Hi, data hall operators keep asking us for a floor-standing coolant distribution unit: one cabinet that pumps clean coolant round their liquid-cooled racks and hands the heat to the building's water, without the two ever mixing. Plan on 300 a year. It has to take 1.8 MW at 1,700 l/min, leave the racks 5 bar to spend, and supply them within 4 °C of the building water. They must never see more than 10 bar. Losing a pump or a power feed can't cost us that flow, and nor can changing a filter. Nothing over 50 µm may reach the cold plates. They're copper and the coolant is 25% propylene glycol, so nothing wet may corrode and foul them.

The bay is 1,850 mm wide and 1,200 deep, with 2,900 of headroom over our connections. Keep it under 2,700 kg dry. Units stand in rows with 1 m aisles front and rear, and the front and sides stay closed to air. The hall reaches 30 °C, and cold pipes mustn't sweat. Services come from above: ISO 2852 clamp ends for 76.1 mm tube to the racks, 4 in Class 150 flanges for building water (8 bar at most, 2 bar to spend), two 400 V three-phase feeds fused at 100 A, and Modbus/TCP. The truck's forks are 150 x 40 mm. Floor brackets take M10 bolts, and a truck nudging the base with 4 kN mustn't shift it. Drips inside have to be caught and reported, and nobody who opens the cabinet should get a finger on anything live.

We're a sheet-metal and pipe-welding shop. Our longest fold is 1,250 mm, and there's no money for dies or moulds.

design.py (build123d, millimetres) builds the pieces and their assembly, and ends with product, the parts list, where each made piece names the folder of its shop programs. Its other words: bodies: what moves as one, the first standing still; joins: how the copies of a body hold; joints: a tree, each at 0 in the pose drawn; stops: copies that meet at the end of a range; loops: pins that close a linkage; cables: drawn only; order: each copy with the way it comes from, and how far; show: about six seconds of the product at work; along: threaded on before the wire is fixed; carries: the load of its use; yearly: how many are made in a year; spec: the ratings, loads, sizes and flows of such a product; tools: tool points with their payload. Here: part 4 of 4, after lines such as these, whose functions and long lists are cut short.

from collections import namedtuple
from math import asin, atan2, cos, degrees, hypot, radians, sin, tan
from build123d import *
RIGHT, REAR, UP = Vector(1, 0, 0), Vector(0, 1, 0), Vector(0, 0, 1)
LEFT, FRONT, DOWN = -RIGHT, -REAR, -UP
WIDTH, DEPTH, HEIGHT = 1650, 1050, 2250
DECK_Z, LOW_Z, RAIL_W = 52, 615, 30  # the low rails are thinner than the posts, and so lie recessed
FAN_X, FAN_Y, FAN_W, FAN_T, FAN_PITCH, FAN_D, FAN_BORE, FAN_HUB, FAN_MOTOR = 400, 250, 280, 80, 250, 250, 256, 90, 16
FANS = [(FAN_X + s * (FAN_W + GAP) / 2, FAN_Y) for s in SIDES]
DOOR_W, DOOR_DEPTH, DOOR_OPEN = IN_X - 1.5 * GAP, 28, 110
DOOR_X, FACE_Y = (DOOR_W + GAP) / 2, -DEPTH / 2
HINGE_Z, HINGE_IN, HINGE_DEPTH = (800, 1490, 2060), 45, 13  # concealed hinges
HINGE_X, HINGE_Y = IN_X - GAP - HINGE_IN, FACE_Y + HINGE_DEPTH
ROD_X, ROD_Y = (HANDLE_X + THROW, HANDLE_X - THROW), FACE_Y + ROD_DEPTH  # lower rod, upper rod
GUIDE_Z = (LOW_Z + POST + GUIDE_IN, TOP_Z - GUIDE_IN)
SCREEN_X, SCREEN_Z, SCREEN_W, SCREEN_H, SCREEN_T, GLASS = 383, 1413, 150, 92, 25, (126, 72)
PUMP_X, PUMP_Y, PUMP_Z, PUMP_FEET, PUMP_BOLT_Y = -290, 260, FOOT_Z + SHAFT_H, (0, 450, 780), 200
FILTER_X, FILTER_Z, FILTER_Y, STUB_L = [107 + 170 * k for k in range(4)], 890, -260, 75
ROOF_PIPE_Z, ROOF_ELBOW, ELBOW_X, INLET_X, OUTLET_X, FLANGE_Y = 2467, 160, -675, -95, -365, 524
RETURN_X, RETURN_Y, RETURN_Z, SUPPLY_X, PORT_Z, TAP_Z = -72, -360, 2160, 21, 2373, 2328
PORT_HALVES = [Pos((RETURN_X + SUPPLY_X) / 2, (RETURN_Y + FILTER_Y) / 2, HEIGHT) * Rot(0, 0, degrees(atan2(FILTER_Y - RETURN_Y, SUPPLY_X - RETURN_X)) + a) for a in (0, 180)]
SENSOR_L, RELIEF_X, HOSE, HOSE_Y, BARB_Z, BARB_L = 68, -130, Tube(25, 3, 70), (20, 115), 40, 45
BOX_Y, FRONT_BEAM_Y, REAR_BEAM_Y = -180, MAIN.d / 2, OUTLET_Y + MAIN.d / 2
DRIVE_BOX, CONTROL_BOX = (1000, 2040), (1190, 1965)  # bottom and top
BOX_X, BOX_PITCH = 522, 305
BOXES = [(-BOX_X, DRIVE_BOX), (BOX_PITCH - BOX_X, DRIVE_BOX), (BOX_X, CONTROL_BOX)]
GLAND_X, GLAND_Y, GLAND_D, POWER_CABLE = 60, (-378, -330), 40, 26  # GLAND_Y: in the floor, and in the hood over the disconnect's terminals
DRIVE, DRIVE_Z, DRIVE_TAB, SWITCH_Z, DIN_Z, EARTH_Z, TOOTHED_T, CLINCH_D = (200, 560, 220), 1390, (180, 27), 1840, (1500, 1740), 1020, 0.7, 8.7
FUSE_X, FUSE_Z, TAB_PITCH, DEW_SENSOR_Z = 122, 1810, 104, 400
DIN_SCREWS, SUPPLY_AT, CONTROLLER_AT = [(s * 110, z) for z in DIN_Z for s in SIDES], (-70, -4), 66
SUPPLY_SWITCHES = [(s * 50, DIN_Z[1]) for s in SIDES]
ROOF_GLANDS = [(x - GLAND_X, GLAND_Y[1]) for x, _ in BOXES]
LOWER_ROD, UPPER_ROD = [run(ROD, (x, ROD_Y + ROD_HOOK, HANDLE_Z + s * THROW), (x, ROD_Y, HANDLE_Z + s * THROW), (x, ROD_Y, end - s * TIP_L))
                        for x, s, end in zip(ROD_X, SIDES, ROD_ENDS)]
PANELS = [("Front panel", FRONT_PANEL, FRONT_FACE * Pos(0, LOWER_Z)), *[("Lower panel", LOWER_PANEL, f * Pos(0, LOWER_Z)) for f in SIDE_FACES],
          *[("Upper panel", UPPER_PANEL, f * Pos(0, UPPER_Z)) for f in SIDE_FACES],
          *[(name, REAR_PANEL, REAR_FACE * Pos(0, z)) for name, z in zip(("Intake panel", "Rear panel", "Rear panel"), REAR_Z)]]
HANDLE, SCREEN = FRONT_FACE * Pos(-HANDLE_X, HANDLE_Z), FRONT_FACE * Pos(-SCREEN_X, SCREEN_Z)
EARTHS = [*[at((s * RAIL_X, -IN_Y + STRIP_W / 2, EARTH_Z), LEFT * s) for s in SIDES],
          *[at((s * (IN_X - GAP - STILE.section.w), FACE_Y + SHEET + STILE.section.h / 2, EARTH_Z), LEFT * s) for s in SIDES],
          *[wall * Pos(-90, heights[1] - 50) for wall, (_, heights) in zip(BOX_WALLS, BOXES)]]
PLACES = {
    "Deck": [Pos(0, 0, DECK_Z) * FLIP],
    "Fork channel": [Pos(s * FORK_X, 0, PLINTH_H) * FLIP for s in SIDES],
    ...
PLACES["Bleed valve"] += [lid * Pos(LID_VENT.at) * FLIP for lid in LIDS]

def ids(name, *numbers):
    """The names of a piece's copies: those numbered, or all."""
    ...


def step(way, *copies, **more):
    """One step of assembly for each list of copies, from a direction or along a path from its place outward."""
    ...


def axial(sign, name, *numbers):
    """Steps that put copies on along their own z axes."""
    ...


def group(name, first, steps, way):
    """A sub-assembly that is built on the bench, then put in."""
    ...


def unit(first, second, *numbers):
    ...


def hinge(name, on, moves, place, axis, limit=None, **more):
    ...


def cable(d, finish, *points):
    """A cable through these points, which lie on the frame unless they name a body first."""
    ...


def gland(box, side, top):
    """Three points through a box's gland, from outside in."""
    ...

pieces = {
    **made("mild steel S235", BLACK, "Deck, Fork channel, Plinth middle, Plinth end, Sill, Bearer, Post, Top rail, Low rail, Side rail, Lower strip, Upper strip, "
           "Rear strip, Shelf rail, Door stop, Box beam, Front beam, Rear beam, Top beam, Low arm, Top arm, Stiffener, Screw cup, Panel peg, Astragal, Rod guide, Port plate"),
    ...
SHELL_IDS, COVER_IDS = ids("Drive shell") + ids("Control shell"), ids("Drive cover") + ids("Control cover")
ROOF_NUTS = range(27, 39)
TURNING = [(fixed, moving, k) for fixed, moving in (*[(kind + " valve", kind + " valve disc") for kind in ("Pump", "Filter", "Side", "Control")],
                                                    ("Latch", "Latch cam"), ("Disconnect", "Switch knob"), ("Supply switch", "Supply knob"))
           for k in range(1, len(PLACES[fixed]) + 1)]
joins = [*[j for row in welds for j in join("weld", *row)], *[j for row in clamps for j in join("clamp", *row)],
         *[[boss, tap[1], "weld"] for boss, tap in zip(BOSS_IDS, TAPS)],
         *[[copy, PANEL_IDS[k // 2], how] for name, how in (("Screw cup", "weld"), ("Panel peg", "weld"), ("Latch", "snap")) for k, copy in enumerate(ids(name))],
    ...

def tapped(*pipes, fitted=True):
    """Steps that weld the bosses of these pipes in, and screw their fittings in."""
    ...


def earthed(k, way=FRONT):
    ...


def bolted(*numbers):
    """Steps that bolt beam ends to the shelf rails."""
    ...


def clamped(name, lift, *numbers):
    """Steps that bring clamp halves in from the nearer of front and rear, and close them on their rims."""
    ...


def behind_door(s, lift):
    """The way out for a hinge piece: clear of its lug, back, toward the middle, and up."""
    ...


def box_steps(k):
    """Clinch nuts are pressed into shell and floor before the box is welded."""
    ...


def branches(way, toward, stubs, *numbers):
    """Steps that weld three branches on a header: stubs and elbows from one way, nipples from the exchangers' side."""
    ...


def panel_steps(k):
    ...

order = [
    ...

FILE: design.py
    *step(RIGHT, ids("Box beam", 2) + ids("Top beam")), *bolted(3, 4, 9, 10), *step(UP, ids("Top arm")), *step([DOWN * 30, REAR * 40, RIGHT * 1200], ids("Arm bolt", 5, 6, 7, 8)),
    *group("supply", "Supply header-1", [*axial(1, "Header cap", 3, 7), *branches(REAR, DOWN, ids("Port stub", 4, 5, 6), 4, 5, 6), *step(UP, ids("Supply stub"), ids("Port ferrule", 1)),
                                         *tapped("Supply header-1")], UP),
    *group("inlet", "Inlet header-1", [*step(RIGHT, ids("Header cap", 4)), *branches(FRONT, DOWN, ids("Port stub", 7, 8, 9), 7, 8, 9), *step(LEFT, ids("Strainer"), ids("Main elbow", 5)),
                                       *step(UP, ids("Inlet riser")), *tapped("Inlet header-1")], UP),
    *step(UP, ids("U bolt", 5, 6, 7, 8)), *step([DOWN * 25, RIGHT * 1200], ids("Nut", *range(9, 17))),

    *group("return", "Return bend-1", [*axial(1, "Header cap", 8), *step(UP, ids("Return stub"), ids("Port ferrule", 2)), *step(DOWN, ids("Flow meter"), ids("Return riser")),
                                       *tapped("Return stub-1", fitted=False), *tapped("Return riser-1")], [UP * 60, RIGHT * 20, UP * 2000]),
    *step(FRONT, ids("U bolt", 1)), *step([REAR * 70, LEFT * 400], ids("Nut", 1, 2)),
    *step(UP, ids("Main coupling", 2)), *step(RIGHT, ids("Box beam", 1)), *bolted(1, 2), *step([UP * 30, REAR * 40, RIGHT * 1200], ids("Arm bolt", 1, 2, 3, 4)),
    *step(FRONT, ids("Gasket")),
    *[s for k in (1, 2, 3, 4) for s in group(f"cartridge {k}", f"Filter lid-{k}", [
        *step(FRONT, ids("Lid handle", k), ids("Bleed valve", k + 5)), *step(REAR, ids("Element", k) + ids("Element seal", k, k + 4))], FRONT)],
    *clamped("Clamp half", 30),
    *[s for k in range(3) for s in box_steps(k)],
    *step(FRONT, ids("Box screw")), *step([UP * 32, FRONT * 600], ids("Drive")), *step(FRONT, ids("Control fuse"), *[unit("Disconnect", "Switch knob", k) for k in (1, 2)]),
    *group("controls", "DIN rail-1", step(RIGHT, ids("Power supply", 1), ids("Power supply", 2), ids("Controller")), FRONT),
    *group("switches", "DIN rail-2", step(RIGHT, *[unit("Supply switch", "Supply knob", k) for k in (1, 2)]), FRONT),
    *step(FRONT, ids("Unit screw"), COVER_IDS, ids("Cover screw"), ids("Hinge washer")),

    *group("left door", "Left door-1", [*step(REAR, ids("Stile", 1), ids("Astragal"), ids("Door rib", 1, 2, 3)), *earthed(3, REAR), *step(RIGHT, ids("Door seal"))], FRONT),
    *group("right door", "Right door-1", [*step(REAR, ids("Stile", 2, 3), ids("Door rib", 4, 5, 6), ids("Rod guide")), *earthed(4, REAR),
                                          *step(FRONT, unit("Handle plate", "Handle"), unit("Touchscreen", "Display"), ids("Badge")), *step(REAR, ids("Door screw", 1, 2), ids("Case screw"))], FRONT),
    *[s for side, numbers in ((-1, (1, 2, 3)), (1, (4, 5, 6))) for s in step(behind_door(side, 26), ids("Hinge pin", *numbers)) + step(behind_door(side, 0), ids("Clip", *numbers))],
    *group("lower rod", "Lower rod-1", axial(-1, "Rod tip", 1), [UP * 70, REAR * 28, UP * 1700]),
    *group("upper rod", "Upper rod-1", axial(-1, "Rod tip", 2), [DOWN * 70, REAR * 28, UP * 1200]),
    *step([REAR * 30, RIGHT * 100, UP * 1200], ids("Crank"), ids("Washer"), ids("Door screw", 3)),
    *group("roof", "Roof-1", [*step(DOWN, ids("Stiffener", 13, 14), ids("Clinch nut", *ROOF_NUTS), *[unit("Fan", "Fan rotor", k) for k in (1, 2)]),
                              *step(UP, ids("Gland", 13, 14, 15), ids("Shutter"), ids("Fan screw"))], UP),
    *[s for k, half in enumerate(PORT_HALVES, 1) for s in step([half.y_axis.direction * 75, UP * 400], ids("Port seal", k), ids("Port plate", k))], *step(UP, ids("Roof screw"), ids("Port screw")),
    *axial(1, "Bleed valve", 1), *axial(1, "Sample valve"),
    *group("roof outlet", "Roof outlet-1", step(REAR, ids("Flange", 2)) + step(DOWN, ids("Pipe stand", 2)), UP), *step(UP, ids("Main coupling", 3), ids("Roof elbow")), *step(RIGHT, ids("Main coupling", 4)),
    *group("roof inlet", "Roof inlet-1", step(REAR, ids("Flange", 1)) + step(DOWN, ids("Pipe stand", 1)), RIGHT),
    *step([UP * 20, FRONT * 40, RIGHT * 1500], ids("Stand screw")),
    *[s for k in range(len(PANELS)) for s in panel_steps(k)],
]


def terminal(x, side, rail=0):
    """On the top (1) or bottom (-1) of the units on a DIN rail."""
    return BOX_X + x, BOX_Y - 60, DIN_Z[rail] + side * 60


def earth_tag(k):
    """Two points that lead an earth wire up under the nut of a stud."""
    return [(EARTHS[k] * Pos(0, 0, out)).position + DOWN * below for out, below in ((14, 35), (4, 6))]


# Wiring
# Cables are tied to the beams and rails that they pass, and hang in loops at the hinges; the ties are left out
# The two feeds and the network are the site's cables, wired in for good; they are cut off above the roof glands
TOP_TRUNK = [(540, -400, 2050), *gland(2, 1, 1), (BOX_X + 100, -310, 1820), terminal(80, 1)]
LOW_TRUNK = [(-50, -432, 1130), (0, -440, 1160), (420, -440, 1150), *gland(2, -1, 0), terminal(55, -1)]
TIPS = [(place * Pos(0, 0, SENSOR_L)).position for place in PLACES["Sensor"] + PLACES["Probe"]]
CROSSING = [(-75, -110, 1010), (-62, -170, 1015), (-61, -260, 1030), (-61, -350, 1050), *LOW_TRUNK]
MOTOR_RUNS = [[(-560, -250, 790), (-420, -110, 760), (-200, -60, 700), (100, 200, 600), (210, PUMP_Y, 545)],
              [(-230, -440, 780), (-170, -440, 590), (100, -440, 560), (320, -420, 545), (320, -370, 545)]]
SIGNAL_RUNS = [[TIPS[0], (-450, -40, 1080), *CROSSING], [TIPS[1], (-58, -260, FILTER_Z), (-55, -400, 920), (-60, -440, 970), *LOW_TRUNK],
               [TIPS[2], (45, -440, 1140), *LOW_TRUNK[2:]], [TIPS[5], (0, 200, 940), *CROSSING],
               [(-540, 0, 1520), (-450, -30, 1450), (-400, -60, 1150), *CROSSING],
               [TIPS[3], (260, -450, 2050), *TOP_TRUNK], [TIPS[6], (350, -450, 2050), *TOP_TRUNK],
               [(760, 484, DEW_SENSOR_Z + 40), (765, 420, 560), (770, 0, 1000), (745, -400, 1050), *gland(2, 1, 0), terminal(85, -1)],
               [TIPS[4], (70, 320, 2100), (150, 0, 2150), (400, -350, 2130), *TOP_TRUNK],
               [(OUTLET_X, 427, 1745), (-300, 420, 1950), (-100, 330, 2140), (150, 0, 2150), (400, -350, 2130), *TOP_TRUNK],
               *[[(x, FAN_Y - FAN_W / 2, HEIGHT - FAN_T / 2), (x, -70, 2180), (400, -350, 2130), *TOP_TRUNK] for x, _ in FANS]]
ROPE_Z = DECK_Z + 6
LEAK_ROPE = [(x, -380, ROPE_Z) for x in (660, 620, -620, -660)] + [(-700, y, ROPE_Z) for y in (-340, -300)]
cables = [
    *[c for k, (x, _) in enumerate(BOXES[:2]) for c in (
        cable(POWER_CABLE, "black rubber", (*ROOF_GLANDS[k], HEIGHT + 22), *gland(k, -1, 1), (x - 45, -310, SWITCH_Z + 65)),  # feed, 4 x 25
        cable(POWER_CABLE, "black rubber", (x, -260, SWITCH_Z - 65), (x, -260, DRIVE_Z + DRIVE[1] / 2)),
        cable(POWER_CABLE, "black rubber", (x - GLAND_X, -360, DRIVE_Z - DRIVE[1] / 2), *gland(k, -1, 0)[::-1], *MOTOR_RUNS[k]),  # motor, 4 x 25
        cable(9, "black rubber", (x + 50, -225, SWITCH_Z - 65), (x + 85, -225, FUSE_Z - 80), (x + FUSE_X, -225, FUSE_Z - 40)),  # switched, to the control fuse
        cable(9, "black rubber", (x + FUSE_X, -225, FUSE_Z + 40), (x + 100, -290, SWITCH_Z + 90), *gland(k, 1, 1)[::-1], (x + 130, -410, 2082), (100, -440, 2075),
              *TOP_TRUNK[:-2], terminal(SUPPLY_SWITCHES[k][0], 1, 1)),
        cable(9, "black rubber", terminal(SUPPLY_SWITCHES[k][0], -1, 1), terminal(SUPPLY_AT[k], 1)),
        cable(6, "red rubber", terminal(SUPPLY_AT[k], -1), terminal(15, -1.6), terminal(38, -1)),  # 24 V, two cores
        cable(7, "grey rubber", (x + GLAND_X, -360, DRIVE_Z - DRIVE[1] / 2), *gland(k, 1, 0)[::-1], (x + 110, -440, 935), (-60, -440, 970), *LOW_TRUNK),
        cable(6, "green rubber", (*ROOF_GLANDS[k], HEIGHT + 22), *gland(k, -1, 1), *earth_tag(4 + k)))],
    cable(6, "grey rubber", (*ROOF_GLANDS[2], HEIGHT + 22), *gland(2, -1, 1), (BOX_X - 110, -320, 1820), (BOX_X - 100, -320, 1640), terminal(50, 1)),  # network
    cable(7, "grey rubber", terminal(72, -1), *gland(2, 1, 0)[::-1], (660, -440, 1040), (690, -465, 1120), ("right door", (690, -505, 1280)),
          ("right door", (450, -495, SCREEN_Z)), ("right door", (SCREEN_X, FACE_Y + 10, SCREEN_Z))),
    *[cable(5, "grey rubber", *points) for points in SIGNAL_RUNS],
    cable(6, "orange rubber", terminal(90, -1), *gland(2, 1, 0)[::-1], (745, -400, 1050), (750, -400, 150), (720, -385, 70), *LEAK_ROPE,
          *[(x, -y, z) for x, y, z in LEAK_ROPE[::-1]]),
    cable(6, "orange rubber", terminal(90, 1), *gland(2, 1, 1)[::-1],  # a second leak rope lies on the hoods
          *[(x, -430, top + 6) for x, top in ((620, CONTROL_BOX[1]), (560, CONTROL_BOX[1]), (360, CONTROL_BOX[1]), (-40, DRIVE_BOX[1]), (-100, DRIVE_BOX[1]), (-660, DRIVE_BOX[1]))]),
    cable(6, "green rubber", *earth_tag(6)[::-1], *gland(2, -1, 1)[::-1], (400, -445, 2040), (100, -450, 2065), (-100, -410, 2080), *gland(1, 1, 1), *earth_tag(5)),
    cable(6, "green rubber", *earth_tag(4)[::-1], *gland(0, -1, 1)[::-1], (-690, -380, 2075), (-715, -410, 1950), (-715, -415, 950), *earth_tag(0)),
    *[cable(6, "green rubber", *earth_tag(k)[::-1], (s * 745, -450, EARTH_Z - 120), *[(door, point) for point in earth_tag(k + 2)]) for k, s, door in ((0, -1, "left door"), (1, 1, "right door"))],
]

FLOW_LPM, WORKING_BAR = 1893, 9
product = {
    "name": "Coolant distribution unit, 2 MW", "yearly": 300, "pieces": pieces, "joins": joins, "order": order, "cables": cables,
    "bodies": {
        "frame": ["Deck-1"],  # with the panels, covers and filter lids, which come off with a tool
        "left door": ["Left door-1", "Stile-1", "Astragal-1", "Door seal-1", *ids("Door rib", 1, 2, 3), "Earth stud-3", "Toothed washer-3", "Earth nut-3"],
        "right door": ["Right door-1", *ids("Stile", 2, 3), *ids("Door rib", 4, 5, 6), *ids("Rod guide"), "Earth stud-4", "Toothed washer-4", "Earth nut-4", "Handle plate-1",
                       "Touchscreen-1", "Display-1", "Badge-1", *ids("Door screw", 1, 2), *ids("Case screw")],
        "handle": ["Handle-1", "Crank-1", "Washer-1", "Door screw-3"], "lower rod": ["Lower rod-1", "Rod tip-1"], "upper rod": ["Upper rod-1", "Rod tip-2"],
        "fan 1": ["Fan rotor-1"], "fan 2": ["Fan rotor-2"], **{f"{fixed.lower()} {k}": ids(moving, k) for fixed, moving, k in TURNING}},
    "joints": [
        hinge("right door", "frame", "right door", (HINGE_X, HINGE_Y, HINGE_Z[1]), UP, DOOR_OPEN, after={"handle": 90}),
        hinge("left door", "frame", "left door", (-HINGE_X, HINGE_Y, HINGE_Z[1]), DOWN, DOOR_OPEN, after={"handle": 90, "right door": 90}),
        hinge("handle", "right door", "handle", HANDLE.position, FRONT, 90, holds_by=["Handle plate-1", "Handle-1"]),
        *[hinge(name, "handle", name, pipe.origin, FRONT) for name, pipe in (("lower rod", LOWER_ROD), ("upper rod", UPPER_ROD))],
        *[hinge(f"fan {k}", "frame", f"fan {k}", (x, y, HEIGHT - FAN_T), UP) for k, (x, y) in enumerate(FANS, 1)],
        *[hinge(f"{fixed.lower()} {k}", "frame", f"{fixed.lower()} {k}", place.position, (place.x_axis if "valve" in fixed else place.z_axis).direction, 90,
                holds_by=unit(fixed, moving, k)) for fixed, moving, k in TURNING for place in [PLACES[moving][k - 1]]]],
    "loops": [{"between": [name, "right door"], "type": "slot", "at": [x, ROD_Y, z], "axis": FRONT, "along": UP} for name, x, z in zip(("lower rod", "upper rod"), ROD_X, GUIDE_Z)],
    "stops": [*[{"joint": door.lower(), "at": 0, "between": [door + "-1", "Door pad-1"]} for door in ("Left door", "Right door")],
              {"joint": "left door", "at": DOOR_OPEN, "between": ["Stile-1", "Frame lug-2"]}, {"joint": "right door", "at": DOOR_OPEN, "between": ["Stile-2", "Frame lug-5"]}],
    "show": [{"light": True, "seconds": 0.5}, {"move": {"fan 1": 720, "fan 2": 720, "control valve 1": 45}, "seconds": 1, "steady": True},
             {"move": {"handle": 90}, "seconds": 0.7}, {"move": {"right door": 105}, "seconds": 1.2}, {"move": {"left door": 105}, "seconds": 1.2},
             {"move": {"filter valve 1": 90, "filter valve 5": 90}, "seconds": 1}, {"move": {"disconnect 1": 90}, "seconds": 0.6}],
    "carries": [{"on": ids("Exchanger"), "newtons": 1500}],  # the liquid in the exchangers and their headers
    "spec": {
        "size": [WIDTH, None, None], "grams": 2409000, "volts": 400, "watts": 74000,
        "mates": [["Flange-1", "PCD 190.5"], ["Flange-2", "PCD 190.5"], ["Port ferrule-1", "ISO 2852 clamp 76.1"], ["Port ferrule-2", "ISO 2852 clamp 76.1"]],
        # The cabinet stays; one filter is valved off, and only its lid and element are drawn out
        "swap": {"pull": FRONT, "grip": "Lid handle-1", "tools": True, "undo": ids("Clamp half", 1, 2)},
        "air": {"in": REAR, "watts": 5700, "rise": 15},  # the losses of motors and drives, in at the rear and out through the roof
        "loop": {"of": "PG25", "lpm": FLOW_LPM, "bar": WORKING_BAR, "outside_bar": 5.5, "drop_bar": 2},
        "loads": [{"in": copy, "bar": WORKING_BAR} for copy in ("Filter header-1", "Filter shell-1", "Inlet header-1")],
        # The two roof stubs are the narrowest places: the full flow passes them at 8.2 m/s, which takes 0.6 bar.
        "flows": [{"of": "PG25", "bar": WORKING_BAR, "lpm": FLOW_LPM, "in": [RETURN_X, RETURN_Y, PORT_Z - 8], "out": [SUPPLY_X, FILTER_Y, PORT_Z - 8], "bore": 65,
                   "shut": {f"filter valve {k}": 90 for k in (1, 2, 3, 4)}},
                  {"of": "water", "bar": WORKING_BAR, "lpm": FLOW_LPM, "in": [INLET_X, FLANGE_Y - 12, ROOF_PIPE_Z], "out": [OUTLET_X, FLANGE_Y - 12, ROOF_PIPE_Z], "bore": 65,
                   "open": {"control valve 1": 0}, "shut": {"control valve 1": 90}}]},
}
